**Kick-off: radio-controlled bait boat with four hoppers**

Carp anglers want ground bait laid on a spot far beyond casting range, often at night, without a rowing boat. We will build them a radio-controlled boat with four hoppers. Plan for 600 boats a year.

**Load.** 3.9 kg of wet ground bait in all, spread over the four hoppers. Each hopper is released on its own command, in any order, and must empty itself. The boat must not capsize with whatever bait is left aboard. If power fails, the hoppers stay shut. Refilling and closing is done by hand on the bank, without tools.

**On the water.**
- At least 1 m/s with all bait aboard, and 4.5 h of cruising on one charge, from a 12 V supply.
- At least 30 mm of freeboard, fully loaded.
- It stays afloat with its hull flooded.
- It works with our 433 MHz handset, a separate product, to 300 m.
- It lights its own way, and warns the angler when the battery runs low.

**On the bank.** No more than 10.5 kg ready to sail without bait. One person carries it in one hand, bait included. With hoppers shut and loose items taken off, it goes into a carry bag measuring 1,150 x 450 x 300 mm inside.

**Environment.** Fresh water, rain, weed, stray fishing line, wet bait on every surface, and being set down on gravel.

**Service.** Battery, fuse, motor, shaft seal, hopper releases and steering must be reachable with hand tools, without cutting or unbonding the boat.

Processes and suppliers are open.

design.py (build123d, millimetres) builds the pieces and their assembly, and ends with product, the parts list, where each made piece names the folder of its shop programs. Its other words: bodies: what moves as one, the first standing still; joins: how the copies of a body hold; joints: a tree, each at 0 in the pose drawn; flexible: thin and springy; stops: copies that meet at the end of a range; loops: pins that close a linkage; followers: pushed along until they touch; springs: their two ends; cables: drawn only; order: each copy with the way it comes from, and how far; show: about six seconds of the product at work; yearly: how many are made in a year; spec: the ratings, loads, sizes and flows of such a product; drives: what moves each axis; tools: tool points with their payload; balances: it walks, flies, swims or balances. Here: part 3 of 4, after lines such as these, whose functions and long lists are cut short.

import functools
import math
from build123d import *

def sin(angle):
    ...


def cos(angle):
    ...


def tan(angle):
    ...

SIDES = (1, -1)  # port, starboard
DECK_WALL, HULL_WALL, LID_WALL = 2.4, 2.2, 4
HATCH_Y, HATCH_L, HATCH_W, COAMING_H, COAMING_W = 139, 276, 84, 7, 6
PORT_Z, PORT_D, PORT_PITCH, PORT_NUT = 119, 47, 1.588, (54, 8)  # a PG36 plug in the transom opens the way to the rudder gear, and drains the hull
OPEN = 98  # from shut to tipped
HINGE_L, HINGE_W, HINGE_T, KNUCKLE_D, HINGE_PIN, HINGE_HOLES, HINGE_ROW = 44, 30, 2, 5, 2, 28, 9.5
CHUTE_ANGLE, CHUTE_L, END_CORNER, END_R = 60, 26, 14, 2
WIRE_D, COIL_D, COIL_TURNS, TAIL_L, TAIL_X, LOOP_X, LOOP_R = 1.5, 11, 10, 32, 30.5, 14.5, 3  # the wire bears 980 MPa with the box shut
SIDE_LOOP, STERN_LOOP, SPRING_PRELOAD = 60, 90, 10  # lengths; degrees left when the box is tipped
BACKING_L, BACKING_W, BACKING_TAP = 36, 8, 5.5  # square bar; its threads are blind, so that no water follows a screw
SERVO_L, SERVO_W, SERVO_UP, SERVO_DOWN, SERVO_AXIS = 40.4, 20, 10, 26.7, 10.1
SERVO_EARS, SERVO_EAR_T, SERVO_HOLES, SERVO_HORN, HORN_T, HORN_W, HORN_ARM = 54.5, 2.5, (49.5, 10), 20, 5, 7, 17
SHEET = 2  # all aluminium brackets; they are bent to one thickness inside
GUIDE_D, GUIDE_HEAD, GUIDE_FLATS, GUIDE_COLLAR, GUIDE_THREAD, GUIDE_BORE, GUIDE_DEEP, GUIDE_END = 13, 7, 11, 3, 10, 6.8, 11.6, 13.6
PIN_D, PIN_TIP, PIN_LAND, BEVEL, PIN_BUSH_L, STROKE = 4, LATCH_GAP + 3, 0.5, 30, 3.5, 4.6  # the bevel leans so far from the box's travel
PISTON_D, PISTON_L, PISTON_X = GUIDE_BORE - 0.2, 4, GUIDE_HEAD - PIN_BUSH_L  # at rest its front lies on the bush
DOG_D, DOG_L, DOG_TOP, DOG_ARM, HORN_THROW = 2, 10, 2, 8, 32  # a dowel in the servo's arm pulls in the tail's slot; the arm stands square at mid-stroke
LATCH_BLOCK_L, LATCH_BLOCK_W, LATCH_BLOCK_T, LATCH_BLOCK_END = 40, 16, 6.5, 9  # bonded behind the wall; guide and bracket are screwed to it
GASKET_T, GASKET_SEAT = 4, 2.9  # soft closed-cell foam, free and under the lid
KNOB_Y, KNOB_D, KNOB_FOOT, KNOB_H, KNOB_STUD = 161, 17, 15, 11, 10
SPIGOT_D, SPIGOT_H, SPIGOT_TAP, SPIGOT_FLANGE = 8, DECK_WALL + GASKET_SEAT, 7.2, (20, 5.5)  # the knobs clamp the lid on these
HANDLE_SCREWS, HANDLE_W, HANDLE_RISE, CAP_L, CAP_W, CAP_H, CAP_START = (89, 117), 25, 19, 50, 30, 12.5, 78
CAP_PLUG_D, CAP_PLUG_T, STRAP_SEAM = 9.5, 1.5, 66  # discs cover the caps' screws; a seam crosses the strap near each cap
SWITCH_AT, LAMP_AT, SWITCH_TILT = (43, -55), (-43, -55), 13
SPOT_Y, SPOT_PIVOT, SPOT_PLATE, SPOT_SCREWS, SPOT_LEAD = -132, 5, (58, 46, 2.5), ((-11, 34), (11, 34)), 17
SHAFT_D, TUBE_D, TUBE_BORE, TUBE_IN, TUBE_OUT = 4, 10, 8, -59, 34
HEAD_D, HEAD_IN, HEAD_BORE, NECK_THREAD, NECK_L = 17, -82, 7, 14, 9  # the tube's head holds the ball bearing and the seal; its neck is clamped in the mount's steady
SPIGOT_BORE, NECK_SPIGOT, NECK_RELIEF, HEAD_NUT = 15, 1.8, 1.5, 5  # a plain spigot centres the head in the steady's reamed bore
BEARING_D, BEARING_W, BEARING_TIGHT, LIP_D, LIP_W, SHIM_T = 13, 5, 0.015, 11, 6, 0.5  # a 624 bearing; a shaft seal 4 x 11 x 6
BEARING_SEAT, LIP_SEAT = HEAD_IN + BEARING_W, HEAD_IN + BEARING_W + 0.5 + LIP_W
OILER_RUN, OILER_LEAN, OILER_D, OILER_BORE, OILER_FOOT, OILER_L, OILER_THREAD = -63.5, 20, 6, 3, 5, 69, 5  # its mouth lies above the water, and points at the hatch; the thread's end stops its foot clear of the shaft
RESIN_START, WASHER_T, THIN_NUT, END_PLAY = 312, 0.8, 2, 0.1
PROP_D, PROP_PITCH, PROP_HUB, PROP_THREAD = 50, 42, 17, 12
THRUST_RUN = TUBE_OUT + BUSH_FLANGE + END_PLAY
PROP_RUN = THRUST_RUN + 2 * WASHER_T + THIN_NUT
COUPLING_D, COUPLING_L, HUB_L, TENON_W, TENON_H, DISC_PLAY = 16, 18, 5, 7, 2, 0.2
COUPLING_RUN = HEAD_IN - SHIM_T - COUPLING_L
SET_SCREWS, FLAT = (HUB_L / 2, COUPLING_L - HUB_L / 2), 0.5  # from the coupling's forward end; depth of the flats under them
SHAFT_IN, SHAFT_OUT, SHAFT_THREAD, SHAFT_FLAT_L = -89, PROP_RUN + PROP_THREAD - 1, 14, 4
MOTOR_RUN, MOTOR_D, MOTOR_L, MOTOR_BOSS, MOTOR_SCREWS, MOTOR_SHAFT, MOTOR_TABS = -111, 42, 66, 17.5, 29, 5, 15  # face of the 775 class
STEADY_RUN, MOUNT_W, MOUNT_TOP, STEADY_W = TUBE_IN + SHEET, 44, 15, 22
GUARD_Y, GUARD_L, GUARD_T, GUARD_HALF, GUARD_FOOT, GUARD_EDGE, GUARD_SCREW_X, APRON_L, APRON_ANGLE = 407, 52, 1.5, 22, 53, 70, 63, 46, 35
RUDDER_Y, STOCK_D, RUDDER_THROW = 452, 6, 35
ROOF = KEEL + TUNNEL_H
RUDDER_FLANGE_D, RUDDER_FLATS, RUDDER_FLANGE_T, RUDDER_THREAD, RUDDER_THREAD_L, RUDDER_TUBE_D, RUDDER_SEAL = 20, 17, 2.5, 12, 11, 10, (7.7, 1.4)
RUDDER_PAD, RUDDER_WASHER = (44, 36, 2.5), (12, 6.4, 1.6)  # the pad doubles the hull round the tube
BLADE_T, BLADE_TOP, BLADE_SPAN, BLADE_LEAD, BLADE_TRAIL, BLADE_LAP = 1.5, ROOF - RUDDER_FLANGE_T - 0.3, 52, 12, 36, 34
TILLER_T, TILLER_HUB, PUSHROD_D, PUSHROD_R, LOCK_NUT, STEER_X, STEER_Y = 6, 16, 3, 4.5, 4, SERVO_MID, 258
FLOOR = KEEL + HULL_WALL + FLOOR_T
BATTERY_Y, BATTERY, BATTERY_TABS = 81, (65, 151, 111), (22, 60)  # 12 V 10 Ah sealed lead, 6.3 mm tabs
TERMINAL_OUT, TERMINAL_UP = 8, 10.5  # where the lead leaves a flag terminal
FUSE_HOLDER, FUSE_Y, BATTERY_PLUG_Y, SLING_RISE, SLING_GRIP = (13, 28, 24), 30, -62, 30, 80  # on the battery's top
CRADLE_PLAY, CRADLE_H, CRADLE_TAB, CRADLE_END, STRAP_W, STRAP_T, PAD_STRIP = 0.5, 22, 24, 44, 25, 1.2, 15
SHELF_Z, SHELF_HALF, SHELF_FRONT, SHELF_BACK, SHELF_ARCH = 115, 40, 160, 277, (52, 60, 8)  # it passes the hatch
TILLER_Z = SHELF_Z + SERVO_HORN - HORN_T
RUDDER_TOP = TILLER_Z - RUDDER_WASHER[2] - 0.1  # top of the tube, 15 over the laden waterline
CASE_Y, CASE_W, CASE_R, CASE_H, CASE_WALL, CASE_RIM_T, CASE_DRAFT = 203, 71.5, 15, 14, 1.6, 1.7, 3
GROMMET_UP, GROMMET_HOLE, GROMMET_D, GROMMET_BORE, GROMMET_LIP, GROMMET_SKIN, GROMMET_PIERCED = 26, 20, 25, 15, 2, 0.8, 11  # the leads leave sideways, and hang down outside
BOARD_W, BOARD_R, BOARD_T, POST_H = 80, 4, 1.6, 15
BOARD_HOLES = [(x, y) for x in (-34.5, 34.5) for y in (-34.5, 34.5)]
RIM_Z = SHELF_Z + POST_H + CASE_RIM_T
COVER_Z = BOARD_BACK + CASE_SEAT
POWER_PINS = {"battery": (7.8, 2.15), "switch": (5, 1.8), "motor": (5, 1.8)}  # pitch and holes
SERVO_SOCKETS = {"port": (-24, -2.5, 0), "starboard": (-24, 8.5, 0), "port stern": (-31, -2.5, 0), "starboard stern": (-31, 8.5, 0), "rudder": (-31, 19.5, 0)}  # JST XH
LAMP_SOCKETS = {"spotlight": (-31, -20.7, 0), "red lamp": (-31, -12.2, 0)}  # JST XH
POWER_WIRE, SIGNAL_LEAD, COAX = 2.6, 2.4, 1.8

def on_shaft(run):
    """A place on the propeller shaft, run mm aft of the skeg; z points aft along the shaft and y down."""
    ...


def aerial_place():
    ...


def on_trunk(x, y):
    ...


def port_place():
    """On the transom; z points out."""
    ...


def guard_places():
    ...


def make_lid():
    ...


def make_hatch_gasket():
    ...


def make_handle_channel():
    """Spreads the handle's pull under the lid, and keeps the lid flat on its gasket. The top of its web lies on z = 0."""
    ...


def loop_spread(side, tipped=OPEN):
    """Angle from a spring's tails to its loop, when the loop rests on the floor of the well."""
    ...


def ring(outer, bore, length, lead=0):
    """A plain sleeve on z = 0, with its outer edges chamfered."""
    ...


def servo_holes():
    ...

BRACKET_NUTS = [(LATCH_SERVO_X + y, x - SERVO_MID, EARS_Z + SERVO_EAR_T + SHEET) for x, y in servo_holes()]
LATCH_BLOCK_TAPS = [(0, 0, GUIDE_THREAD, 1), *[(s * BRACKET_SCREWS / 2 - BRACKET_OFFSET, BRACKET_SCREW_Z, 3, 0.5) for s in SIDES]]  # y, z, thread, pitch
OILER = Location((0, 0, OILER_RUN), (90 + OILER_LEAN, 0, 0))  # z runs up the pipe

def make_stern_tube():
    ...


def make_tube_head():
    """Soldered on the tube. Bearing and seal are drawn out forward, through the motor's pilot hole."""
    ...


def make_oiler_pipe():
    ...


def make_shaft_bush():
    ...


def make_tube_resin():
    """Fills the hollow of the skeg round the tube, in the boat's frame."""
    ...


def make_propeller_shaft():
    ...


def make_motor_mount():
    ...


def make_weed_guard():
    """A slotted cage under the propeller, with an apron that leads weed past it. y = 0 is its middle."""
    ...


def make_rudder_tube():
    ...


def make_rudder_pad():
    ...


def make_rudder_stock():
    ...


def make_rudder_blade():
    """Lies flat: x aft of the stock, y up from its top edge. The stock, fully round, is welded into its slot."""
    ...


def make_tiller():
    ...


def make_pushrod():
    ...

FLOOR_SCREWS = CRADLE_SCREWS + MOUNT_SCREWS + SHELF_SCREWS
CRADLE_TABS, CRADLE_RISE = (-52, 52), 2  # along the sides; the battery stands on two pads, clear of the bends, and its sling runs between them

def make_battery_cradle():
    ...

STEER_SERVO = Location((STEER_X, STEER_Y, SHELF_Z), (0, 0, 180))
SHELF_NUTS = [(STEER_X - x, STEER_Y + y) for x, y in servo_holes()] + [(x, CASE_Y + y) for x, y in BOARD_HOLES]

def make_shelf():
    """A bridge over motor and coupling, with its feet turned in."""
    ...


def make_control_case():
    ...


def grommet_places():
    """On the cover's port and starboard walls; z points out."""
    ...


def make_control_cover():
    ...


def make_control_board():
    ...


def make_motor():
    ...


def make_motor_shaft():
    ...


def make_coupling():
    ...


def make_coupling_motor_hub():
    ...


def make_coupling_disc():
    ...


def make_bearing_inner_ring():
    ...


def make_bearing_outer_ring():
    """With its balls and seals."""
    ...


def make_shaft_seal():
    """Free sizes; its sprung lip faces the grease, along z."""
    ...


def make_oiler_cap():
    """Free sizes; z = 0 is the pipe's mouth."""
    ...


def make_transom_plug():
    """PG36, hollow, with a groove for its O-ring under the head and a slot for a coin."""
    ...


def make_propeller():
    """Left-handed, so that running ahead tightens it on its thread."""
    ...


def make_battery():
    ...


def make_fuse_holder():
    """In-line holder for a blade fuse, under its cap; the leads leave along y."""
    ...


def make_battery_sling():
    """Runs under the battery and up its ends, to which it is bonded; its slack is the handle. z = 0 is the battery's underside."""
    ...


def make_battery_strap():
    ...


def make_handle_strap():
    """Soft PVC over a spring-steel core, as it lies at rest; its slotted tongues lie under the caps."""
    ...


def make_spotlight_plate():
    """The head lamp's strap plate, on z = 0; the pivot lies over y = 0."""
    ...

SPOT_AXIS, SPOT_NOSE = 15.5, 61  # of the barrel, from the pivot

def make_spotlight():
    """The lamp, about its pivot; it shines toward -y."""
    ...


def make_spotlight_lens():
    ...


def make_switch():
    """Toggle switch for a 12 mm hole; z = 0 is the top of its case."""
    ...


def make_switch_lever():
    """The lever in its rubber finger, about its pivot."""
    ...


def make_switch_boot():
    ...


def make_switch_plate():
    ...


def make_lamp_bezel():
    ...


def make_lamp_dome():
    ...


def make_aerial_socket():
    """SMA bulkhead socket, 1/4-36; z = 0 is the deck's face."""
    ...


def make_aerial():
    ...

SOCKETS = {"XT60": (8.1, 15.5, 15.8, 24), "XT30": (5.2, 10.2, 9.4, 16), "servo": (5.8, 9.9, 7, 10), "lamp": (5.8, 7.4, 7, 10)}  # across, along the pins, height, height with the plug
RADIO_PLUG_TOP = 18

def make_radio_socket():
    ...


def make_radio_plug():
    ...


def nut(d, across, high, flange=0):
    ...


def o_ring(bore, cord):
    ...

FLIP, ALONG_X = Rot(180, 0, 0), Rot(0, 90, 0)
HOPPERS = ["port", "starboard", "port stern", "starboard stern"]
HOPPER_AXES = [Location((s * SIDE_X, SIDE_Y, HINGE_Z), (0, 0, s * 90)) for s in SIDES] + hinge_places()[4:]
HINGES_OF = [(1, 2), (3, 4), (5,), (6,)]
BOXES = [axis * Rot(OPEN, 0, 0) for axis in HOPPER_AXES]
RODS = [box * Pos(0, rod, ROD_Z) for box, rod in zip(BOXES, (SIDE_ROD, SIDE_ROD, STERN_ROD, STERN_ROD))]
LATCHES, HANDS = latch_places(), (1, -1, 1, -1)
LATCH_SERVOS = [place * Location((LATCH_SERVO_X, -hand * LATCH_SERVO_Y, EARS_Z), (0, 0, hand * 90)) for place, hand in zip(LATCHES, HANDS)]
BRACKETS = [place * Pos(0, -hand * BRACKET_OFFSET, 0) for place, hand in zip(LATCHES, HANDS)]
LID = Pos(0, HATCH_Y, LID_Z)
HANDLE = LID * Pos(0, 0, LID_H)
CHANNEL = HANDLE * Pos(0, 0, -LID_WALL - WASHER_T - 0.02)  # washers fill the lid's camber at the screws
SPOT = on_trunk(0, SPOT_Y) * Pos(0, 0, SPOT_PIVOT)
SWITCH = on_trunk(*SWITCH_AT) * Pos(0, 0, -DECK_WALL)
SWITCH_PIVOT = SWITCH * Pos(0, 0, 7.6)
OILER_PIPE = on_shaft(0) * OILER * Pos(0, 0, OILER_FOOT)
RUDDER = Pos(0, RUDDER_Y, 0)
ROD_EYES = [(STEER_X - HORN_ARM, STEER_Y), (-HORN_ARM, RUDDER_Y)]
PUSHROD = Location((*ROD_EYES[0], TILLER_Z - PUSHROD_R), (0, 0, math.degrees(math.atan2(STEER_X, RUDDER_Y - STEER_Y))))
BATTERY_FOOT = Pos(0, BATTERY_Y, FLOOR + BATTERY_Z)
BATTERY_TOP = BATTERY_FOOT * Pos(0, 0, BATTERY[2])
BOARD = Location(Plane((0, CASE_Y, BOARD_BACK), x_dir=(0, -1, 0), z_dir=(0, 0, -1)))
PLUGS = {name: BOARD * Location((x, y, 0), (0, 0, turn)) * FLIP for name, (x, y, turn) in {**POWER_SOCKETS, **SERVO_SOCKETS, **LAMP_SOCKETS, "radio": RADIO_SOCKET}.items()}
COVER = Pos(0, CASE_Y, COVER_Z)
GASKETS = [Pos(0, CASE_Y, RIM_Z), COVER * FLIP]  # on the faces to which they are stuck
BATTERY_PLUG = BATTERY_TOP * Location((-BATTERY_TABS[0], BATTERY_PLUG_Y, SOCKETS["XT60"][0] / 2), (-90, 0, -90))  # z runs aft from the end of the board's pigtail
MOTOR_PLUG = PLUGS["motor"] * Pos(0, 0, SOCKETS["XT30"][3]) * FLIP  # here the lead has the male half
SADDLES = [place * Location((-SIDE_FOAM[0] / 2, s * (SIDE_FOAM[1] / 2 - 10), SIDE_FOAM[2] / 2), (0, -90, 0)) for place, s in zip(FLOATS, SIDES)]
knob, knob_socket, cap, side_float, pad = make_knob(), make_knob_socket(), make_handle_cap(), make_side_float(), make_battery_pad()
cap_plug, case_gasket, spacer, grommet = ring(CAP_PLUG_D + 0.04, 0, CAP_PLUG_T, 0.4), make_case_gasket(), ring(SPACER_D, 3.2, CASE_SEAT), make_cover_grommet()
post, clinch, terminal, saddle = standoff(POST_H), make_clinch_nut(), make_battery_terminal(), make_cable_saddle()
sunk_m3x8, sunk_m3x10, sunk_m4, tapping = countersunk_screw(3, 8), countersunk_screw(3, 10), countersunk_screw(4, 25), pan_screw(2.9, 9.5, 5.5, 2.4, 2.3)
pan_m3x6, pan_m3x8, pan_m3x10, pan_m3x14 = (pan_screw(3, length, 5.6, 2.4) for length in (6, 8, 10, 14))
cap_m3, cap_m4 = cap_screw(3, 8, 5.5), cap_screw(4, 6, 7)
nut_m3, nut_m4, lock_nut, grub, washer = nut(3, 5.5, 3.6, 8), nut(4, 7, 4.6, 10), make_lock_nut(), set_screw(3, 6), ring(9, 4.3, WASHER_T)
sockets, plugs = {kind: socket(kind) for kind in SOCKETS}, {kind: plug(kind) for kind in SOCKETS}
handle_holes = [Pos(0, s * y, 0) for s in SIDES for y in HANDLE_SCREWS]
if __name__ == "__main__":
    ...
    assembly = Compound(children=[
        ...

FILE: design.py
        *[place * Pos(x, y, 0) * FLIP * pan_m3x6 for place in LATCH_SERVOS for x, y in servo_holes()],  # Servo screw
        *[STEER_SERVO * Pos(x, y, SERVO_EAR_T) * pan_m3x6 for x, y in servo_holes()],  # Servo screw
        *[place * Pos(spot) * clinch for place in BRACKETS for spot in BRACKET_NUTS],  # Clinch nut
        *[Pos(x, y, SHELF_Z - SHEET) * FLIP * clinch for x, y in SHELF_NUTS],  # Clinch nut
        LID * Pos(0, 0, -GASKET_T) * make_hatch_gasket(),  # Hatch gasket-1
        LID * make_lid(),  # Lid-1
        *[LID * Pos(0, s * KNOB_Y, LID_WALL) * knob for s in SIDES],  # Knob
        *[on_trunk(0, HATCH_Y + s * KNOB_Y) * Pos(0, 0, -DECK_WALL) * knob_socket for s in SIDES],  # Knob socket
        HANDLE * make_handle_strap(),  # Handle strap-1
        *[HANDLE * Rot(0, 0, turn) * cap for turn in (0, 180)],  # Handle cap
        CHANNEL * make_handle_channel(),  # Handle channel-1
        *[CHANNEL * hole * washer for hole in handle_holes],  # Handle washer
        *[HANDLE * hole * Pos(0, 0, CAP_H - CAP_PLUG_T) * sunk_m4 for hole in handle_holes],  # Handle screw
        *[HANDLE * hole * Pos(0, 0, CAP_H - CAP_PLUG_T) * cap_plug for hole in handle_holes],  # Cap plug
        *[CHANNEL * hole * Pos(0, 0, -SHEET) * FLIP * nut_m4 for hole in handle_holes],  # Handle nut
        on_trunk(0, SPOT_Y) * make_spotlight_plate(),  # Spotlight plate-1
        SPOT * make_spotlight(),  # Spotlight-1
        SPOT * Location((0, 6 - SPOT_NOSE, SPOT_AXIS), (90, 0, 0)) * make_spotlight_lens(),  # Spotlight lens-1
        *[on_trunk(x, SPOT_Y + y) * Pos(0, 0, SPOT_PLATE[2]) * pan_m3x10 for x, y in SPOT_SCREWS],  # Spotlight screw
        *[on_trunk(x, SPOT_Y + y) * Pos(0, 0, -DECK_WALL) * FLIP * nut_m3 for x, y in SPOT_SCREWS],  # Spotlight nut
        SWITCH * make_switch(),  # Main switch-1
        SWITCH_PIVOT * Rot(0, -SWITCH_TILT, 0) * make_switch_lever(),  # Switch lever-1
        on_trunk(*SWITCH_AT) * make_switch_plate(),  # Switch plate-1
        on_trunk(*SWITCH_AT) * Pos(0, 0, 0.6) * make_switch_boot(),  # Switch boot-1
        on_trunk(*LAMP_AT) * make_lamp_bezel(),  # Red lamp-1
        on_trunk(*LAMP_AT) * Pos(0, 0, 3.5) * make_lamp_dome(),  # Red lamp dome-1
        on_trunk(*LAMP_AT) * Pos(0, 0, -DECK_WALL) * FLIP * nut(12, 14, 2),  # Lamp nut-1
        aerial_place() * make_aerial_socket(),  # Aerial socket-1
        aerial_place() * nut(6.35, 8, 2),  # Aerial nut-1
        aerial_place() * make_aerial(),  # Aerial-1
        on_shaft(0) * make_stern_tube(),  # Stern tube-1
        on_shaft(0) * make_tube_head(),  # Tube head-1
        on_shaft(STEADY_RUN) * nut(NECK_THREAD, 17, HEAD_NUT),  # Head nut-1
        Location() * make_tube_resin(),  # Tube resin-1
        OILER_PIPE * make_oiler_pipe(),  # Oiler pipe-1
        OILER_PIPE * Pos(0, 0, OILER_L) * make_oiler_cap(),  # Oiler cap-1
        on_shaft(TUBE_OUT) * make_shaft_bush(),  # Shaft bush-1
        on_shaft(LIP_SEAT - LIP_W) * make_shaft_seal(),  # Shaft seal-1
        on_shaft(HEAD_IN) * make_bearing_outer_ring(),  # Bearing outer ring-1
        on_shaft(HEAD_IN) * make_bearing_inner_ring(),  # Bearing inner ring-1
        on_shaft(0) * make_propeller_shaft(),  # Propeller shaft-1
        on_shaft(HEAD_IN - SHIM_T) * ring(7, SHAFT_D + 0.05, SHIM_T),  # Shaft shim-1
        on_shaft(THRUST_RUN) * washer,  # Thrust washer-1
        on_shaft(THRUST_RUN + WASHER_T) * washer,  # Propeller washer-1
        on_shaft(PROP_RUN - THIN_NUT) * nut(4, 7, THIN_NUT),  # Propeller nut-1
        on_shaft(PROP_RUN) * make_propeller(),  # Propeller-1
        on_shaft(COUPLING_RUN) * make_coupling(),  # Coupling-1
        on_shaft(COUPLING_RUN) * make_coupling_disc(),  # Coupling disc-1
        on_shaft(COUPLING_RUN) * make_coupling_motor_hub(),  # Coupling motor hub-1
        *[on_shaft(COUPLING_RUN + run) * Rot(90, 0, 0) * Pos(0, 0, d / 2 - FLAT + 6) * grub for run, d in zip(SET_SCREWS, (MOTOR_SHAFT, SHAFT_D))],  # Set screw
        on_shaft(MOTOR_RUN) * make_motor(),  # Motor-1
        on_shaft(MOTOR_RUN) * make_motor_shaft(),  # Motor shaft-1
        Location() * make_motor_mount(),  # Motor mount-1
        *[on_shaft(MOTOR_RUN + SHEET) * Pos(s * MOTOR_SCREWS / 2, 0, 0) * cap_m4 for s in SIDES],  # Motor screw
        *[Pos(x, y, FLOOR + SHEET) * tapping for x, y in FLOOR_SCREWS],  # Floor screw
        Pos(0, GUARD_Y, 0) * make_weed_guard(),  # Weed guard-1
        *[place * Pos(0, 0, GUARD_T) * pan_m3x8 for place in guard_places()],  # Guard screw
        RUDDER * make_rudder_tube(),  # Rudder tube-1
        RUDDER * Pos(0, 0, ROOF + HULL_WALL) * make_rudder_pad(),  # Rudder pad-1
        RUDDER * Pos(0, 0, ROOF + HULL_WALL + RUDDER_PAD[2]) * nut(RUDDER_THREAD, 17, 4),  # Rudder tube nut-1
        RUDDER * Pos(0, 0, RUDDER_TOP - RUDDER_SEAL[1] / 2) * o_ring(STOCK_D, 1),  # Rudder seal-1
        RUDDER * Pos(0, 0, TILLER_Z - RUDDER_WASHER[2]) * ring(*RUDDER_WASHER),  # Rudder washer-1
        RUDDER * make_rudder_stock(),  # Rudder stock-1
        RUDDER * Pos(-BLADE_T / 2, 0, BLADE_TOP) * Location(Plane.YZ) * make_rudder_blade(),  # Rudder blade-1
        RUDDER * Pos(0, 0, TILLER_Z) * make_tiller(),  # Tiller-1
        RUDDER * Location((0, STOCK_D / 2 - FLAT + 6, TILLER_Z + TILLER_T / 2), (-90, 0, 0)) * grub,  # Set screw-3
        PUSHROD * make_pushrod(),  # Pushrod-1
        *[Pos(x, y, TILLER_Z + t + 0.1) * lock_nut for (x, y), t in zip(ROD_EYES, (HORN_T, TILLER_T))],  # Rod nut
        port_place() * make_transom_plug(),  # Transom plug-1
        port_place() * Pos(0, 0, 0.8) * o_ring(PORT_D + 1, 2),  # Plug seal-1
        port_place() * Pos(0, 0, -HULL_WALL) * FLIP * nut(PORT_D, *PORT_NUT),  # Plug nut-1
        Pos(0, BATTERY_Y, FLOOR) * make_battery_cradle(),  # Battery cradle-1
        *[BATTERY_FOOT * Pos(s * (STRAP_W + PAD_STRIP + 3) / 2, 0, -CRADLE_RISE) * pad for s in SIDES],  # Battery pad
        BATTERY_FOOT * make_battery(),  # Battery-1

        BATTERY_FOOT * make_battery_sling(),  # Battery sling-1
        *[BATTERY_TOP * Location((s * BATTERY_TABS[0], BATTERY_TABS[1], 0), (0, 0, 180)) * terminal for s in SIDES],  # Battery terminal
        BATTERY_TOP * Pos(BATTERY_TABS[0], FUSE_Y, 0) * make_fuse_holder(),  # Fuse holder-1
        Pos(0, BATTERY_Y, FLOOR) * make_battery_strap(),  # Battery strap-1
        Location() * make_shelf(),  # Shelf-1
        *[Pos(x, CASE_Y + y, SHELF_Z) * post for x, y in BOARD_HOLES],  # Board post
        Pos(0, CASE_Y, RIM_Z - CASE_H) * make_control_case(),  # Control case-1
        *[place * case_gasket for place in GASKETS],  # Case gasket
        *[place * Pos(x, y, 0) * spacer for place in GASKETS for x, y in BOARD_HOLES],  # Case spacer
        BOARD * make_control_board(),  # Control board-1
        COVER * make_control_cover(),  # Control cover-1
        *[COVER * place * grommet for place in grommet_places()],  # Cover grommet
        *[COVER * Pos(x, y, CASE_RIM_T) * pan_m3x14 for x, y in BOARD_HOLES],  # Case screw
        BATTERY_PLUG * sockets["XT60"],  # Battery socket-1
        BATTERY_PLUG * plugs["XT60"],  # Battery plug-1
        PLUGS["switch"] * sockets["XT30"],  # Switch socket-1
        PLUGS["switch"] * plugs["XT30"],  # Switch plug-1
        MOTOR_PLUG * plugs["XT30"],  # Motor socket-1
        MOTOR_PLUG * sockets["XT30"],  # Motor plug-1
        *[PLUGS[name] * sockets["servo"] for name in SERVO_SOCKETS],  # Servo socket
        *[PLUGS[name] * plugs["servo"] for name in SERVO_SOCKETS],  # Servo plug
        *[PLUGS[name] * sockets["lamp"] for name in LAMP_SOCKETS],  # Lamp socket
        *[PLUGS[name] * plugs["lamp"] for name in LAMP_SOCKETS],  # Lamp plug
        PLUGS["radio"] * make_radio_socket(),  # Radio socket-1
        PLUGS["radio"] * make_radio_plug(),  # Radio plug-1
    ])


# ======== Product
def at(place, *point):
    return [round(v, 3) for v in (place * Pos(*point or (0, 0, 0))).position]


def way(place, *direction):
    return [round(v, 5) for v in (place * Pos(*direction)).position - place.position]


def copies(name, *numbers):
    return [f"{name}-{n}" for n in numbers]


def share(name, k, each):
    """The copies that belong to set k, where each set has so many."""
    return copies(name, *range(k * each + 1, (k + 1) * each + 1))


def put(names, direction, travel, **more):
    return {"put": [names] if isinstance(names, str) else names, "from": direction, "travel": travel, **more}


def first(*names):
    return {"put": list(names)}


def made(name, material, finish, **more):
    return {name: {"folder": name.lower().replace(" ", "_"), "material": material, "finish": finish, **more}}


def bought(name, sold_as, material, finish, grams, *threads):
    return {name: {"bought": sold_as, "material": material, "finish": finish, "grams": grams, **({"threads": list(threads)} if threads else {})}}


def standard(sold_as, *names, finish="stainless steel", material="stainless steel 304"):
    return {name: {"bought": sold_as, "material": material, "finish": finish} for name in names}


def thread(male, d, pitch, start, end):
    point = lambda p: list(p) if isinstance(p, tuple) else [0, 0, p]
    return {"male": male, "d": d, "pitch": pitch, "from": point(start), "to": point(end)}


def cable(d, colour, corners, radius=None):
    """A cable through corners, which are rounded."""
    points, through = [Vector(*p) for p in corners], []
    ways = [(b - a).normalized() for a, b in zip(points, points[1:])]
    spots = [(points[0], ways[0])]
    for corner, a, b in zip(points[1:], ways, ways[1:]):
        reach = (radius or 3.3 * d) * tan(a.get_angle(b) / 2)
        spots += [(corner - a * reach, a), (corner + b * reach, b)]
    for point, heading in [*spots, (points[-1], ways[-1])]:
        if not through or (point - Vector(through[-1][1])).length > 0.5:
            through.append(["hull", [round(v, 2) for v in point], [round(v, 4) for v in heading]])
    return {"d": d, "finish": colour + " plastic", "through": through}


LEAD_PITCH = 2.8  # the leads pass each grommet in three lanes and three levels


def into(name, top, hang, lane, level, turn=None, pin=0):
    """The last corners of a lead: up at x = hang, in through the grommet of that side as far as x = turn, across to its plug, and down into it."""
    (x, y, z), across, high = at(PLUGS[name], 0, pin, top), CASE_Y + lane * LEAD_PITCH, COVER_Z + GROMMET_UP + level * LEAD_PITCH
    return [(hang, across, high), (turn or x, across, high), (x, y, high), (x, y, z)]


def under(corners, z):
    """A lead's last corners, with the bottom of its drip loop at this height ahead of them."""
    return [(*corners[0][:2], z), *corners]


def loom():
    cables, xt30, xh = [], SOCKETS["XT30"][3], SOCKETS["servo"][3]
    saddle_x, _, saddle_z = at(SADDLES[0], 0, 0, 10)
    for s, colour in ((1, "red"), (-1, "black")):
        pin, lane = s * POWER_PINS["battery"][0] / 2, (s - 1) / 2
        x, y, z = at(BATTERY_TOP, s * BATTERY_TABS[0], BATTERY_TABS[1] - TERMINAL_OUT, TERMINAL_UP)
        (plug_x, plug_y, plug_z), tail_y = at(BATTERY_PLUG, 0, pin, SOCKETS["XT60"][3]), at(BATTERY_PLUG)[1]
        if s > 0:
            cables.append(cable(POWER_WIRE, colour, [(x, y, z), (x, BATTERY_Y + FUSE_Y + FUSE_HOLDER[1] / 2, z)]))
            y = BATTERY_Y + FUSE_Y - FUSE_HOLDER[1] / 2
        cables.append(cable(POWER_WIRE, colour, [(x, y, z), (x, BATTERY_Y + 6, z), (plug_x, plug_y + 20, z), (plug_x, plug_y + 6, plug_z), (plug_x, plug_y, plug_z)]))
        hang, bend = -58 - 1.5 * s, tail_y - 10.5 - 1.5 * s
        end = into("battery", 0, hang, lane, 1, pin=pin)
        cables.append(cable(POWER_WIRE, colour, [(plug_x, tail_y, plug_z), (plug_x, bend, plug_z), (hang, bend, plug_z), (hang, bend, 122), *under(end, 122)]))
        (x, y, z), hang = at(SWITCH, -9 * s, 0, -28), saddle_x - 1.5 * s
        end = into("switch", xt30, hang, -1 - lane, 1, 16 + 2 * s, s * POWER_PINS["switch"][0] / 2)
        cables.append(cable(POWER_WIRE, "red", [(x, y, z), (x, y, 150), (x, -15, 150), (hang, 50, saddle_z + 2), *under(end, saddle_z + 2)]))
        tab, bend = (at(on_shaft(MOTOR_RUN), s * MOTOR_TABS, 0, -MOTOR_L - run) for run in (7, 18.5 - 1.5 * s))
        end = into("motor", xt30, 54 - 1.5 * s, lane, 0, -5, -s * POWER_PINS["motor"][0] / 2)
        cables.append(cable(POWER_WIRE, ("blue", "yellow")[s > 0], [tab, bend, (end[0][0], *bend[1:]), *under(end, bend[2])]))
    for place, name in zip([*LATCH_SERVOS, STEER_SERVO], SERVO_SOCKETS):
        start, (x, y, z) = (at(place, SERVO_AXIS + run, 0, 4 - SERVO_DOWN) for run in (0, 10))
        s, stern = math.copysign(1, start[0]), name.endswith("stern")
        if name == "rudder":
            route = [(-58, y, z), *under(into(name, xh, -58, 1, 1), z)]
        elif stern:
            route = [(x, y, z), (x, 279, z), (s * 48, 279, z), *under(into(name, xh, s * 48, 1, -1, s * 22), z)]
        else:
            route = under(into(name, xh, x, 0, -1, s * 14), z)
        cables.append(cable(SIGNAL_LEAD, "black", [start, *route]))
    x, y, z = at(SPOT, 0, 0, 12)
    starts = {"spotlight": [(x, y, z), (x, y + SPOT_LEAD, z), (x, y + SPOT_LEAD, 143), (44, -15, 143)], "red lamp": [at(on_trunk(*LAMP_AT), 0, 0, -16), (*LAMP_AT, 137), (48, -15, 137)]}
    for s, (name, start) in zip(SIDES, starts.items()):
        hang = saddle_x - 1.5 * s
        cables.append(cable(SIGNAL_LEAD, "black", [*start, (hang, 50, saddle_z - 2), *under(into(name, xh, hang, 1, (1 - s) / 2), saddle_z - 2)]))
    cables[-2]["through"][0][0] = "spotlight"
    aerial = [at(aerial_place(), *spot) for spot in ((0, 0, -15), (0, 0, -17.5), (-8, -3, -26), (-8, -3, -75))]
    return [*cables, cable(COAX, "grey", [*aerial, (-53, 275, 130), *under(into("radio", RADIO_PLUG_TOP, -53, 1, 0), 130)])]


UP, DOWN, AFT, FORWARD = [0, 0, 1], [0, 0, -1], way(on_shaft(0), 0, 0, 1), way(on_shaft(0), 0, 0, -1)
SPRINGS = copies("Side spring", 1, 2) + copies("Stern spring", 1, 2)
TROUGHS = copies("Side trough", 1, 2) + copies("Stern trough", 1, 2)
ENDS = [[f"{kind} box {hand} end-{n}" for hand in ("right", "left")] for kind in ("Side", "Stern") for n in (1, 2)]
STUCK_ON = [share("Bumper", k, 2) + ([f"Floor button-{k - 1}"] if k > 1 else []) for k in range(4)]
HEADERS = [f"{kind} socket-1" for kind in ("Switch", "Motor", "Radio")] + share("Servo socket", 0, 5) + share("Lamp socket", 0, 2)
LEAD_ENDS = [name.replace("socket", "plug") for name in HEADERS]
COUPLING = ["Coupling-1", "Coupling disc-1", "Coupling motor hub-1"]
LATCH_OPEN = {name + " release": HORN_THROW for name in HOPPERS}
LATCH_SHUT = {name + " release": 0 for name in HOPPERS}


def hopper_copies(k):
    hinged = [name for n in HINGES_OF[k] for name in (f"Hinge box leaf-{n}", *share("Hinge box screw", n - 1, 2), *share("Hinge nut", n - 1, 2))]
    return [TROUGHS[k], *ENDS[k], *STUCK_ON[k], SPRINGS[k], f"Spring rod-{k + 1}", *share("Spring sleeve", k, 2), *share("Rod block", k, 2), *share("Block screw", k, 4), *share("Block nut", k, 4), *hinged]


def hopper_steps(k):
    """The box is built aside and lowered on its pads, tipped; the hinges' deck screws are reached past it."""
    box, name = BOXES[k], HOPPERS[k]
    along, back, inside, under = way(box, 1, 0, 0), way(box, -1, 0, 0), way(box, 0, 0, 1), way(box, 0, 0, -1)
    sleeves = share("Spring sleeve", k, 2)
    steps = [{"group": name + " spring", "steps": [first(f"Spring rod-{k + 1}"), put(sleeves[0], along, 25), put(sleeves[1], back, 25), put(SPRINGS[k], along, 70)]}]
    build = [first(TROUGHS[k]), put(ENDS[k][0], along, 10), put(ENDS[k][1], back, 10), put(f"@{name} spring", under, 20), put(share("Rod block", k, 2), under, 20),
             put(share("Block screw", k, 4), under, 15), put(share("Block nut", k, 4), inside, 10)]
    for n in HINGES_OF[k]:
        build += [put([f"Hinge deck leaf-{n}", f"Hinge box leaf-{n}"], under, 5), put(share("Hinge box screw", n - 1, 2), under, 11), put(share("Hinge nut", n - 1, 2), inside, 10)]
    build.append(put(STUCK_ON[k], way(box, 0, -sin(CHUTE_ANGLE), -cos(CHUTE_ANGLE)), 10))
    screws = [name for n in HINGES_OF[k] for name in share("Hinge deck screw", n - 1, 2)]
    return steps + [{"group": name + " box", "steps": build}, put(f"@{name} box", UP, 60), put(screws, UP, 9)]


def latch_steps(k):
    """Guide and servo are each built up on the bench. The guide, screwed in, holds the block while its bond sets."""
    n, (out, back, above, below) = k + 1, (way(LATCHES[k], *to) for to in ((1, 0, 0), (-1, 0, 0), (0, 0, 1), (0, 0, -1)))
    return [{"group": f"latch pin {n}", "steps": [first(f"Latch pin-{n}"), put(f"Latch seal-{n}", out, 15)]},
            {"group": f"latch {n}", "steps": [first(f"Latch guide-{n}"), put(f"Latch spring-{n}", out, 20), put(f"@latch pin {n}", out, 32), put(f"Latch bush-{n}", out, 12)]},
            {"group": f"latch servo {n}", "steps": [first(f"Servo-{n}", f"Servo horn-{n}"), put(f"Latch dog-{n}", above, 8)]},
            {"group": f"release {n}", "steps": [first(f"Latch bracket-{n}"), put(share("Clinch nut", k, 4), above, 5), put(f"@latch servo {n}", back, 30), put(share("Servo screw", k, 4), below, 35)]},
            put(f"Latch block-{n}", back, 10), put(f"@latch {n}", out, 26), put(f"@release {n}", below, 60),
            {"put": share("Bracket screw", k, 2), "path": [way(LATCHES[k], -35, 0, 0), [0, 0, -70]]}]


def order():
    aerial, oiler, port, over_shaft = way(aerial_place(), 0, 0, 1), way(OILER_PIPE, 0, 0, 1), way(port_place(), 0, 0, 1), way(on_shaft(0), 0, -1, 0)
    deck = [first("Deck-1"), put(share("Backing block", 0, 6), DOWN, 30), *[step for k in range(4) for step in hopper_steps(k)],
            put(copies("Knob socket", 1, 2), DOWN, 60), put("Aerial socket-1", [-v for v in aerial], 40), put("Aerial nut-1", aerial, 10), *[step for k in range(4) for step in latch_steps(k)],
            # The lever stands stiff in its switch, and the rubber boot is stretched over it
            {"put": ["Main switch-1", "Switch lever-1"], "path": [[0, 0, -9.5], [2.2, 0, 0], [0, 0, -50]]}, {"put": ["Switch plate-1"], "path": [[0, 0, 7], [-2.2, 0, 0], [0, 0, 30]]},
            put("Switch boot-1", UP, 35, aside={"Switch lever-1": [2.5, 0, 0]}), put(["Red lamp-1", "Red lamp dome-1"], UP, 20), put("Lamp nut-1", DOWN, 20),
            put(["Spotlight plate-1", "Spotlight-1", "Spotlight lens-1"], UP, 10), put(copies("Spotlight screw", 1, 2), UP, 15), put(copies("Spotlight nut", 1, 2), DOWN, 10),
            put("Aerial-1", aerial, 12), put(share("Side float", 0, 4), DOWN, 30),
            *[put(f"Cable saddle-{n}", way(place, 0, 0, 1), 10) for n, place in enumerate(SADDLES, 1)]]
    # The drive line is lined up by its mount on the bench. Its tube then enters the skeg, and is potted where it lies.
    drive = [first("Floor plate-1"), put("Motor mount-1", UP, 10), put(share("Floor screw", 1, 4), UP, 12),
             {"group": "stern tube", "steps": [first("Stern tube-1"), put("Tube head-1", FORWARD, 12), put("Shaft bush-1", AFT, 12), put("Shaft seal-1", FORWARD, 14),
                                               put(["Bearing outer ring-1", "Bearing inner ring-1"], FORWARD, 8)]},
             put("@stern tube", FORWARD, 155), put("Head nut-1", AFT, 95), put("Oiler pipe-1", oiler, 8), put("Oiler cap-1", oiler, 12),
             {"group": "shaft", "steps": [first("Propeller shaft-1"), put("Shaft shim-1", FORWARD, 13), put(COUPLING, FORWARD, 13), put("Set screw-2", over_shaft, 10)]},
             put("@shaft", FORWARD, 170), put(["Motor-1", "Motor shaft-1"], FORWARD, 20), put(copies("Motor screw", 1, 2), AFT, 10), put("Set screw-1", over_shaft, 10)]
    shelf = [first("Shelf-1"), put(share("Clinch nut", 2, 8), DOWN, 5), {"put": ["Servo-5", "Servo horn-5"], "path": [[0, CASE_Y - STEER_Y, 0], [0, 0, 30]]},
             {"put": copies("Servo screw", 17, 18), "path": [[0, 0, 8.5], [-15, 0, 0]]},
             put(copies("Servo screw", 19, 20), UP, 15), put(share("Board post", 0, 4), UP, 8)]
    return [
        first("Hull-1"), {"group": "drive", "steps": drive}, {"put": ["@drive"], "path": [way(on_shaft(0), 0, 0, -60), [0, 0, 130]]}, {"put": ["Tube resin-1"], "in_place": "poured"},
        put("Bow float-1", UP, 130), put("Nose float-1", UP, 130),
        put("Thrust washer-1", AFT, 17), put("Propeller washer-1", AFT, 17), put("Propeller nut-1", AFT, 15), put("Propeller-1", AFT, 15),
        put("Rudder pad-1", UP, 100), put("Rudder tube-1", DOWN, 70), put("Rudder tube nut-1", UP, 65), put("Rudder seal-1", UP, 10),
        {"group": "rudder", "steps": [first("Rudder stock-1"), put("Rudder blade-1", DOWN, 40)]}, put("@rudder", DOWN, 80),
        put(copies("Backing block", 7, 8), UP, 130), put("Weed guard-1", DOWN, 40), put(share("Guard screw", 0, 4), DOWN, 12),
        {"put": ["Battery strap-1"], "in_place": "wound"}, put("Battery cradle-1", UP, 130), put(share("Floor screw", 0, 4), UP, 30), put(copies("Battery pad", 1, 2), UP, 30),
        {"group": "shelf", "steps": shelf}, put("@shelf", UP, 130), put(share("Floor screw", 2, 4), UP, 20),
        put("Pushrod-1", [-1, 0, 0], 30, aside={"Servo horn-5": [0, 0, 12]}),  # the arm is lifted off its spline for this
        put("Rudder washer-1", UP, 15), put("Tiller-1", UP, 15), put("Set screw-3", [0, 1, 0], 10), put(copies("Rod nut", 1, 2), UP, 7), put("Plug nut-1", [-v for v in port], 10),
        {"group": "deck", "steps": deck}, put("@deck", UP, 130),
        # The electronics go in through the hatch. The leads are threaded through the cover's grommets, plugged in, and drawn back as the cover comes down.
        {"group": "case", "steps": [first("Control case-1"), put("Case gasket-1", UP, 10), put(share("Case spacer", 0, 4), UP, 5)]}, put("@case", UP, 100),
        {"group": "board", "steps": [first("Control board-1"), put(HEADERS, UP, 10)]}, put("@board", UP, 100), put(LEAD_ENDS, UP, 85),
        {"group": "cover", "steps": [first("Control cover-1"), put("Case gasket-2", DOWN, 10), put(share("Case spacer", 1, 4), DOWN, 5),
                                     *[put(f"Cover grommet-{n}", way(place, 0, 0, 1), 8) for n, place in enumerate(grommet_places(), 1)]]},
        put("@cover", UP, 85), put(share("Case screw", 0, 4), UP, 85),
        {"group": "plug", "steps": [first("Transom plug-1"), put("Plug seal-1", [-v for v in port], 15)]}, put("@plug", port, 15),
        {"group": "battery", "steps": [first("Battery-1"), put("Battery sling-1", [1, 0, 0], 50), put([*copies("Battery terminal", 1, 2), "Fuse holder-1", "Battery plug-1"], UP, 12)]},
        put("@battery", UP, 180), {"put": ["Battery socket-1"], "path": [[0, -15, 0], [0, 0, 70]]},
        {"group": "lid", "steps": [first("Lid-1"), put("Hatch gasket-1", DOWN, 5), put("Handle strap-1", UP, 10), put(copies("Handle cap", 1, 2), UP, 15),
                                   put(share("Handle screw", 0, 4), UP, 22), put(share("Handle washer", 0, 4), DOWN, 20), put("Handle channel-1", DOWN, 20), put(share("Handle nut", 0, 4), DOWN, 20),
                                   put(share("Cap plug", 0, 4), UP, 5)]},
        put("@lid", UP, 20), put(copies("Knob", 1, 2), UP, 15)]


def joints():
    found = []
    for k, name in enumerate(HOPPERS):
        found += [{"name": name + " hopper", "type": "hinge", "on": "hull", "moves": name + " hopper", "at": at(HOPPER_AXES[k]), "axis": way(HOPPER_AXES[k], 1, 0, 0),
                   "range": [-OPEN, 0], "after": {name + " release": HORN_THROW}},
                  {"name": name + " release", "type": "hinge", "on": "hull", "moves": name + " horn", "at": at(LATCH_SERVOS[k], 0, 0, SERVO_UP), "axis": way(LATCHES[k], 0, 0, HANDS[k]), "range": [0, HORN_THROW]},
                  {"name": name + " latch", "type": "slide", "on": "hull", "moves": name + " latch", "at": at(LATCHES[k]), "axis": way(LATCHES[k], -1, 0, 0), "range": [0, STROKE]}]
    swing = [-RUDDER_THROW, RUDDER_THROW]
    return found + [
        {"name": "propeller", "type": "hinge", "on": "hull", "moves": "propeller", "at": at(on_shaft(0)), "axis": AFT},
        {"name": "steering", "type": "hinge", "on": "hull", "moves": "steering horn", "at": [STEER_X, STEER_Y, TILLER_Z], "axis": UP, "range": swing},
        {"name": "pushrod", "type": "hinge", "on": "steering horn", "moves": "pushrod", "at": [*ROD_EYES[0], TILLER_Z], "axis": UP, "range": swing},
        {"name": "rudder", "type": "hinge", "on": "hull", "moves": "rudder", "at": [0, RUDDER_Y, TILLER_Z], "axis": UP, "range": swing},
        {"name": "spotlight tilt", "type": "hinge", "on": "hull", "moves": "spotlight", "at": at(SPOT), "axis": [-1, 0, 0], "range": [0, 60], "holds_by": ["Spotlight plate-1", "Spotlight-1"]},
        {"name": "main switch", "type": "hinge", "on": "hull", "moves": "switch lever", "at": at(SWITCH_PIVOT), "axis": [0, 1, 0], "range": [0, 2 * SWITCH_TILT], "holds_by": ["Main switch-1", "Switch lever-1"]}]


def springs(k):
    """The latch's coil spring, and the box's torsion spring."""
    # The torsion spring's loop is not fast to the hull: it slides over the floor of the well
    name, spread, loop = HOPPERS[k], loop_spread(k < 2), SIDE_LOOP if k < 2 else STERN_LOOP
    return [{"copy": f"Latch spring-{k + 1}", "from": ["hull", at(LATCHES[k], -GUIDE_DEEP, 0, 0)], "to": [name + " latch", at(LATCHES[k], PISTON_X - PISTON_L, 0, 0)]},
            {"copy": SPRINGS[k], "from": ["hull", at(RODS[k] * Rot(-spread, 0, 0), 0, loop, -COIL_D / 2)], "to": [name + " hopper", at(RODS[k], TAIL_X, TAIL_L, COIL_D / 2)]}]


def joins():
    # The propeller and the screws of motor, coupling and tiller take thread locker, which is not listed; screws that pass through ABS take only silicone
    to_hull = ["Deck-1", "Floor plate-1", "Bow float-1", "Tube resin-1", "Rudder pad-1", "Plug nut-1", *copies("Backing block", 7, 8)]
    to_deck = [*share("Backing block", 0, 6), *share("Latch block", 0, 4), *copies("Knob socket", 1, 2), *share("Side float", 0, 4)]
    glued = [*[(name, "Hull-1") for name in to_hull], *[(name, "Deck-1") for name in to_deck], ("Stern tube-1", "Tube resin-1"), ("Nose float-1", "Bow float-1"), ("Hatch gasket-1", "Lid-1"),
             ("Handle channel-1", "Lid-1"), *[(name, "Battery cradle-1") for name in copies("Battery pad", 1, 2)], ("Battery sling-1", "Battery-1"), ("Fuse holder-1", "Battery-1"),
             ("Battery plug-1", "Battery-1"), ("Case gasket-1", "Control case-1"), ("Case gasket-2", "Control cover-1"),
             *[(f"Cable saddle-{n}", f"Side float-{n}") for n in (1, 2)]]
    for k in range(4):  # the box ends are solvent-cemented, bumpers and buttons are self-adhesive
        glued += [(name, TROUGHS[k]) for name in [*ENDS[k], *STUCK_ON[k]]] + [(name, f"Spring rod-{k + 1}") for name in share("Spring sleeve", k, 2)]
    # What passes through a shell is held by its thread, nut or screws, and is only bedded in silicone, which seals the holes under it
    glued += [(name, "Deck-1") for name in [*share("Latch guide", 0, 4), "Spotlight plate-1", "Switch plate-1", "Red lamp-1", "Aerial socket-1"]]
    glued += [("Rudder tube-1", "Hull-1"), *[(name, "Lid-1") for name in copies("Handle cap", 1, 2)]]
    glued += [("Oiler pipe-1", "Tube head-1"), *[(f"Latch dog-{n}", f"Servo horn-{n}") for n in range(1, 5)]]  # anaerobic sealant and retainer
    pressed = [("Shaft bush-1", "Stern tube-1"), ("Shaft seal-1", "Tube head-1"), ("Bearing outer ring-1", "Tube head-1"), ("Oiler cap-1", "Oiler pipe-1")]
    pressed += [(f"Latch bush-{n}", f"Latch guide-{n}") for n in range(1, 5)] + [(name, f"Handle cap-{k + 1}") for k in range(2) for name in share("Cap plug", k, 2)]
    pressed += [(name, f"Latch bracket-{k + 1}") for k in range(4) for name in share("Clinch nut", k, 4)] + [(name, "Shelf-1") for name in share("Clinch nut", 2, 8)]
    pressed += [*zip(LEAD_ENDS, HEADERS), ("Battery socket-1", "Battery plug-1"), *[(name, "Battery-1") for name in copies("Battery terminal", 1, 2)]]  # plugs and terminals hold by their springs
    return [*[[*pair, "glue"] for pair in glued], *[[*pair, "press"] for pair in pressed], *[[name, "Control board-1", "solder"] for name in HEADERS], ["Tube head-1", "Stern tube-1", "solder"],
            *[[name, "Control cover-1", "snap"] for name in copies("Cover grommet", 1, 2)], ["Rudder blade-1", "Rudder stock-1", "weld"],  # TIG
            ["Battery strap-1", "Battery-1", "tie"]]  # round battery and cradle, shut by hook and loop


BLACK, STEEL, ALU = "#1d1d21 plastic", "stainless steel 304", "aluminium 5052-H32"
SERVO = "hobby servo standard 55 g, splash-proof, metal gears, aluminium arm, 1 N m at 6 V"
MOTOR = "brushed DC motor 775, 12 V, 6000 rpm, 0.08 N m at 5 A, stall 0.35 N m"
HINGE = "butt hinge 44 x 30 x 2, stainless"
OLDHAM = "Oldham coupling 16 x 18, bores 5 and 4, set screws, 0.7 N m"
HEAD_LAMP = "LED zoom head lamp 12 V 3 W, with strap plate and friction hinge"
TOGGLE = "toggle switch M12, on-off, SPST, 15 A, rubber-sleeved lever"
DOME_LAMP = "dome indicator lamp 12 mm, LED, 12 V 20 mA, red"
STRAP_HANDLE = "pull-up strap handle 256 mm, soft PVC on spring steel, with two end caps and their screw covers"

product = {
    "name": "Radio-controlled bait boat with four hoppers",
    "yearly": 600,
    "balances": True,  # it floats; on the bank it lies on its weed guard and bottom
    "pieces": {
        **made("Hull", "ABS", BLACK), **made("Deck", "ABS", BLACK), **made("Lid", "ABS", BLACK), **made("Hatch gasket", "foam", "black foam"),
        **made("Side trough", "ABS", BLACK), **made("Stern trough", "ABS", BLACK),
        **made("Side box right end", "ABS", BLACK), **made("Side box left end", "ABS", BLACK), **made("Stern box right end", "ABS", BLACK), **made("Stern box left end", "ABS", BLACK),
        **made("Side spring", "stainless spring steel 301", "stainless steel", flexible=True), **made("Stern spring", "stainless spring steel 301", "stainless steel", flexible=True),
        **made("Spring rod", STEEL, "stainless steel"), **made("Spring sleeve", "brass C360", "brass"), **made("Rod block", "acetal (POM)", "white plastic"), **made("Bumper", "foam", "black foam"),
        **made("Backing block", "brass C360", "brass", threads=[thread(False, 3, 0.5, (s * HINGE_HOLES / 2, 0, 0), (s * HINGE_HOLES / 2, 0, -BACKING_TAP)) for s in SIDES]),
        **made("Knob socket", "brass C360", "brass", threads=[thread(False, 4, 0.7, SPIGOT_H, SPIGOT_H - SPIGOT_TAP)]), **made("Handle channel", ALU, "aluminium"),
        **made("Latch guide", "brass C360", "nickel", threads=[thread(True, GUIDE_THREAD, 1, (-2, 0, 0), (-GUIDE_END, 0, 0))]), **made("Latch pin", "stainless steel 303", "stainless steel"),
        **made("Latch spring", STEEL, "stainless steel"),  # spring-hard wire
        **made("Latch bush", "acetal (POM)", "black plastic"), **made("Latch bracket", ALU, "aluminium"),
        **made("Latch block", "aluminium 6061-T6", "aluminium", threads=[thread(False, d, pitch, (LATCH_BLOCK_T / 2, y, z), (-LATCH_BLOCK_T / 2, y, z)) for y, z, d, pitch in LATCH_BLOCK_TAPS]),
        **made("Stern tube", "brass C360", "brass"), **made("Shaft bush", "phosphor bronze", "bronze"),
        **made("Tube head", "brass C360", "brass", threads=[thread(True, NECK_THREAD, 1, TUBE_IN + NECK_SPIGOT + NECK_RELIEF, TUBE_IN + NECK_L), thread(False, OILER_D, 1, *(tuple(at(OILER, 0, 0, d / 2)) for d in (HEAD_D, HEAD_BORE)))]),
        **made("Oiler pipe", "brass C360", "brass", threads=[thread(True, OILER_D, 1, 0, OILER_THREAD)]),
        **made("Propeller shaft", "stainless steel 303", "stainless steel", threads=[thread(True, SHAFT_D, 0.7, SHAFT_OUT - SHAFT_THREAD, SHAFT_OUT)]),
        **made("Motor mount", ALU, "aluminium"), **made("Weed guard", STEEL, "stainless steel"),
        **made("Rudder tube", "brass C360", "brass", threads=[thread(True, RUDDER_THREAD, 1, ROOF + 2, ROOF + RUDDER_THREAD_L)]), **made("Rudder stock", STEEL, "stainless steel"),
        **made("Rudder blade", STEEL, "stainless steel"), **made("Tiller", ALU, "aluminium"), **made("Pushrod", STEEL, "stainless steel"), **made("Rudder pad", "ABS", "black plastic"),
        **made("Floor plate", "ABS", "grey plastic"), **made("Battery cradle", ALU, "aluminium"), **made("Battery pad", "rubber EPDM", "black rubber"), **made("Shelf", ALU, "aluminium"),
        **made("Control case", "ABS", "grey plastic"), **made("Control cover", "ABS", "grey plastic"), **made("Case gasket", "foam", "black foam"), **made("Control board", "FR4", "green"),
        **made("Side float", "foam", "white foam"), **made("Bow float", "foam", "white foam"), **made("Nose float", "foam", "white foam"),
        **bought("Servo", SERVO, "PA6-GF30", "black plastic", 52), **bought("Servo horn", SERVO, "aluminium", "aluminium", 3),
        **bought("Motor", MOTOR, "steel", "zinc steel", 343, *[thread(False, 4, 0.7, (s * MOTOR_SCREWS / 2, 0, 0), (s * MOTOR_SCREWS / 2, 0, -5)) for s in SIDES]), **bought("Motor shaft", MOTOR, "steel", "steel", 6.5),
        **{name: entry for name, z in zip(("Coupling motor hub", "Coupling"), SET_SCREWS)
           for entry in bought(name, OLDHAM, "aluminium", "aluminium", 2.9, thread(False, 3, 0.5, (0, -COUPLING_D / 2, z), (0, -2.5, z))).values()},
        **bought("Coupling disc", OLDHAM, "acetal (POM)", "black plastic", 1.4),
        **bought("Propeller", "model boat propeller 50 mm, 3 blades, pitch 42, left-hand, M4", "brass", "brass", 22, thread(False, SHAFT_D, 0.7, 0, PROP_THREAD)),
        **bought("Battery", "sealed lead battery 12 V 10 Ah, 151 x 65 x 111, 6.3 mm tabs", "ABS", "dark grey plastic", 3200),
        **bought("Battery terminal", "insulated flag receptacle 6.3 x 0.8, crimped, 15 A", "brass C260", "blue plastic", 1.2),
        **bought("Fuse holder", "in-line blade fuse holder, splash-proof, with 15 A fuse", "PVC", "black plastic", 12),
        **bought("Battery sling", "sewn lifting sling, polyester webbing 25 x 1.2, 550 round", "fabric", "black fabric", 11),
        **bought("Tube resin", "epoxy casting resin", "resin", "amber plastic", 17),
        **bought("Shaft seal", "rotary shaft seal 4 x 11 x 6, type A, NBR", "rubber NBR", "black rubber", 0.9),
        **bought("Shaft shim", "shim ring 4 x 7 x 0.5, stainless", STEEL, "stainless steel", 0.1), **bought("Thrust washer", "ptfe washer M4, 4.3 x 9 x 0.8", "PTFE", "white plastic", 0.09),
        **bought("Oiler cap", "rubber end cap for a 6 mm tube, 10 long", "rubber NBR", "black rubber", 0.4),
        **bought("Transom plug", "screw plug PG36, polyamide, IP68 with its O-ring", "PA6-GF30", BLACK, 17, thread(True, PORT_D, PORT_PITCH, 0, -12)),
        **bought("Plug nut", "lock nut PG36, polyamide, hexagon 54", "PA6-GF30", BLACK, 9, thread(False, PORT_D, PORT_PITCH, 0, PORT_NUT[1])),
        **bought("Cable saddle", "self-adhesive wire saddle 20 x 20, nylon", "PA6", "white plastic", 1),
        **bought("Battery strap", "hook-and-loop strap 25 x 450", "fabric", "black fabric", 8),
        **bought("Hinge deck leaf", HINGE, STEEL, "stainless steel", 12), **bought("Hinge box leaf", HINGE, STEEL, "stainless steel", 10),
        **bought("Floor button", "self-adhesive bumper 11 x 2, domed", "rubber", "black rubber", 0.1),
        **bought("Handle strap", STRAP_HANDLE, "PVC", BLACK, 55), **bought("Handle cap", STRAP_HANDLE, "zinc", "#ddd8cf paint", 35), **bought("Cap plug", STRAP_HANDLE, "ABS", "#ddd8cf paint", 0.1),
        **bought("Knob", "knurled knob 17 mm with stainless stud M4 x 10", "PA6", BLACK, 4, thread(True, 4, 0.7, 0, -KNOB_STUD)),
        **bought("Spotlight plate", HEAD_LAMP, "ABS", BLACK, 7), **bought("Spotlight", HEAD_LAMP, "ABS", "#2a2a2e plastic", 60), **bought("Spotlight lens", HEAD_LAMP, "acrylic", "#c9ced2 plastic", 2),
        **bought("Main switch", TOGGLE, "bakelite", "black plastic", 21, thread(True, 12, 1, 0.5, 9)), **bought("Switch lever", TOGGLE, "brass", "black rubber", 6),
        **bought("Switch plate", "on-off plate for 12 mm toggle switches", "aluminium", "aluminium", 1),
        **bought("Switch boot", "sealing boot nut M12x1 for toggle switches", "rubber EPDM", "black rubber", 3, thread(False, 12, 1, 0, 6)),
        **bought("Red lamp", DOME_LAMP, "brass", "chrome", 10, thread(True, 12, 1, 0, -16)), **bought("Red lamp dome", DOME_LAMP, "PC", "#d2141e plastic", 2),
        **bought("Lamp nut", "thin panel nut M12x1, hexagon 14, 2 thick, brass", "brass", "nickel", 1, thread(False, 12, 1, 0, 2)),
        **bought("Aerial socket", "SMA bulkhead socket with RG178 lead", "brass", "gold", 4, thread(True, 6.35, 0.706, 0, 7.5)),
        **bought("Aerial", "whip aerial 433 MHz, 304 mm, SMA plug", "ABS", BLACK, 35, thread(False, 6.35, 0.706, 2.2, 8)),
        **bought("Aerial nut", "SMA panel nut 1/4-36, hexagon 8, 2 thick", "brass", "gold", 0.4, thread(False, 6.35, 0.706, 0, 2)),
        **bought("Board post", "male-female hexagon standoff M3 x 15 + 6, brass", "brass", "brass", 3.34, thread(True, 3, 0.5, 0, -6), thread(False, 3, 0.5, POST_H, POST_H - 6)),
        **bought("Case spacer", "round spacer M3 x 2, bore 3.2, outside 5, nylon", "PA6", "white plastic", 0.03),
        "Cover grommet": {"bought": "rubber grommet, blind, for a 20 mm hole, 20 x 15, 1.5 mm panel", "material": "rubber", "finish": "black rubber", "grams": 2.09, "flexible": True},
        **bought("Battery socket", "connector XT60-M, 30 A", "PA6", "yellow plastic", 3.5), **bought("Battery plug", "connector XT60-F, 30 A", "PA6", "yellow plastic", 3.5),
        **bought("Switch socket", "connector XT30UPB-M, upright, 15 A", "PA6", "yellow plastic", 0.8), **bought("Switch plug", "connector XT30U-F, 15 A", "PA6", "yellow plastic", 1),
        **bought("Motor socket", "connector XT30UPB-F, upright, 15 A", "PA6", "yellow plastic", 1), **bought("Motor plug", "connector XT30U-M, 15 A", "PA6", "yellow plastic", 0.8),
        **bought("Radio socket", "SMB board jack, upright, 50 ohm", "brass", "gold", 1.4), **bought("Radio plug", "SMB plug, crimped on RG178, 50 ohm", "brass", "gold", 2.2),
        **bought("Servo socket", "JST XH header B3B-XH, 3 A", "PA6", "white plastic", 0.3), **bought("Servo plug", "JST XH plug XHP-3, 3 A", "PA6", "white plastic", 0.3),
        **bought("Lamp socket", "JST XH header B2B-XH, 3 A", "PA6", "white plastic", 0.2), **bought("Lamp plug", "JST XH plug XHP-2, 3 A", "PA6", "white plastic", 0.2),
        **{name: entry for name in ("Block nut", "Hinge nut", "Spotlight nut")
           for entry in bought(name, "serrated flange nut M3, stainless", STEEL, "stainless steel", 0.6, thread(False, 3, 0.5, 0, 3.6)).values()},
        **bought("Handle nut", "serrated flange nut M4, stainless", STEEL, "stainless steel", 1.2, thread(False, 4, 0.7, 0, 4.6)),
        **bought("Head nut", "panel nut M14x1, hexagon 17, 5 thick, brass", "brass", "nickel", 4.5, thread(False, NECK_THREAD, 1, 0, HEAD_NUT)),
        **bought("Rudder tube nut", "thin panel nut M12x1, hexagon 17, 4 thick, brass", "brass", "nickel", 4.95, thread(False, RUDDER_THREAD, 1, 0, 4)),
        **standard("ISO10642 M3x8", "Hinge deck screw"), **standard("ISO10642 M3x10", "Hinge box screw"), **standard("ISO10642 M4x25", "Handle screw"), **standard("ISO7045 M3x10", "Block screw", "Spotlight screw"),
        **standard("ISO7045 M3x8", "Guard screw"), **standard("ISO7045 M3x14", "Case screw"), **standard("ISO7045 M3x6", "Servo screw"), **standard("ISO4762 M4x6", "Motor screw"), **standard("TAPPING 2.9x9.5", "Floor screw"), **standard("CLINCH M3", "Clinch nut"),
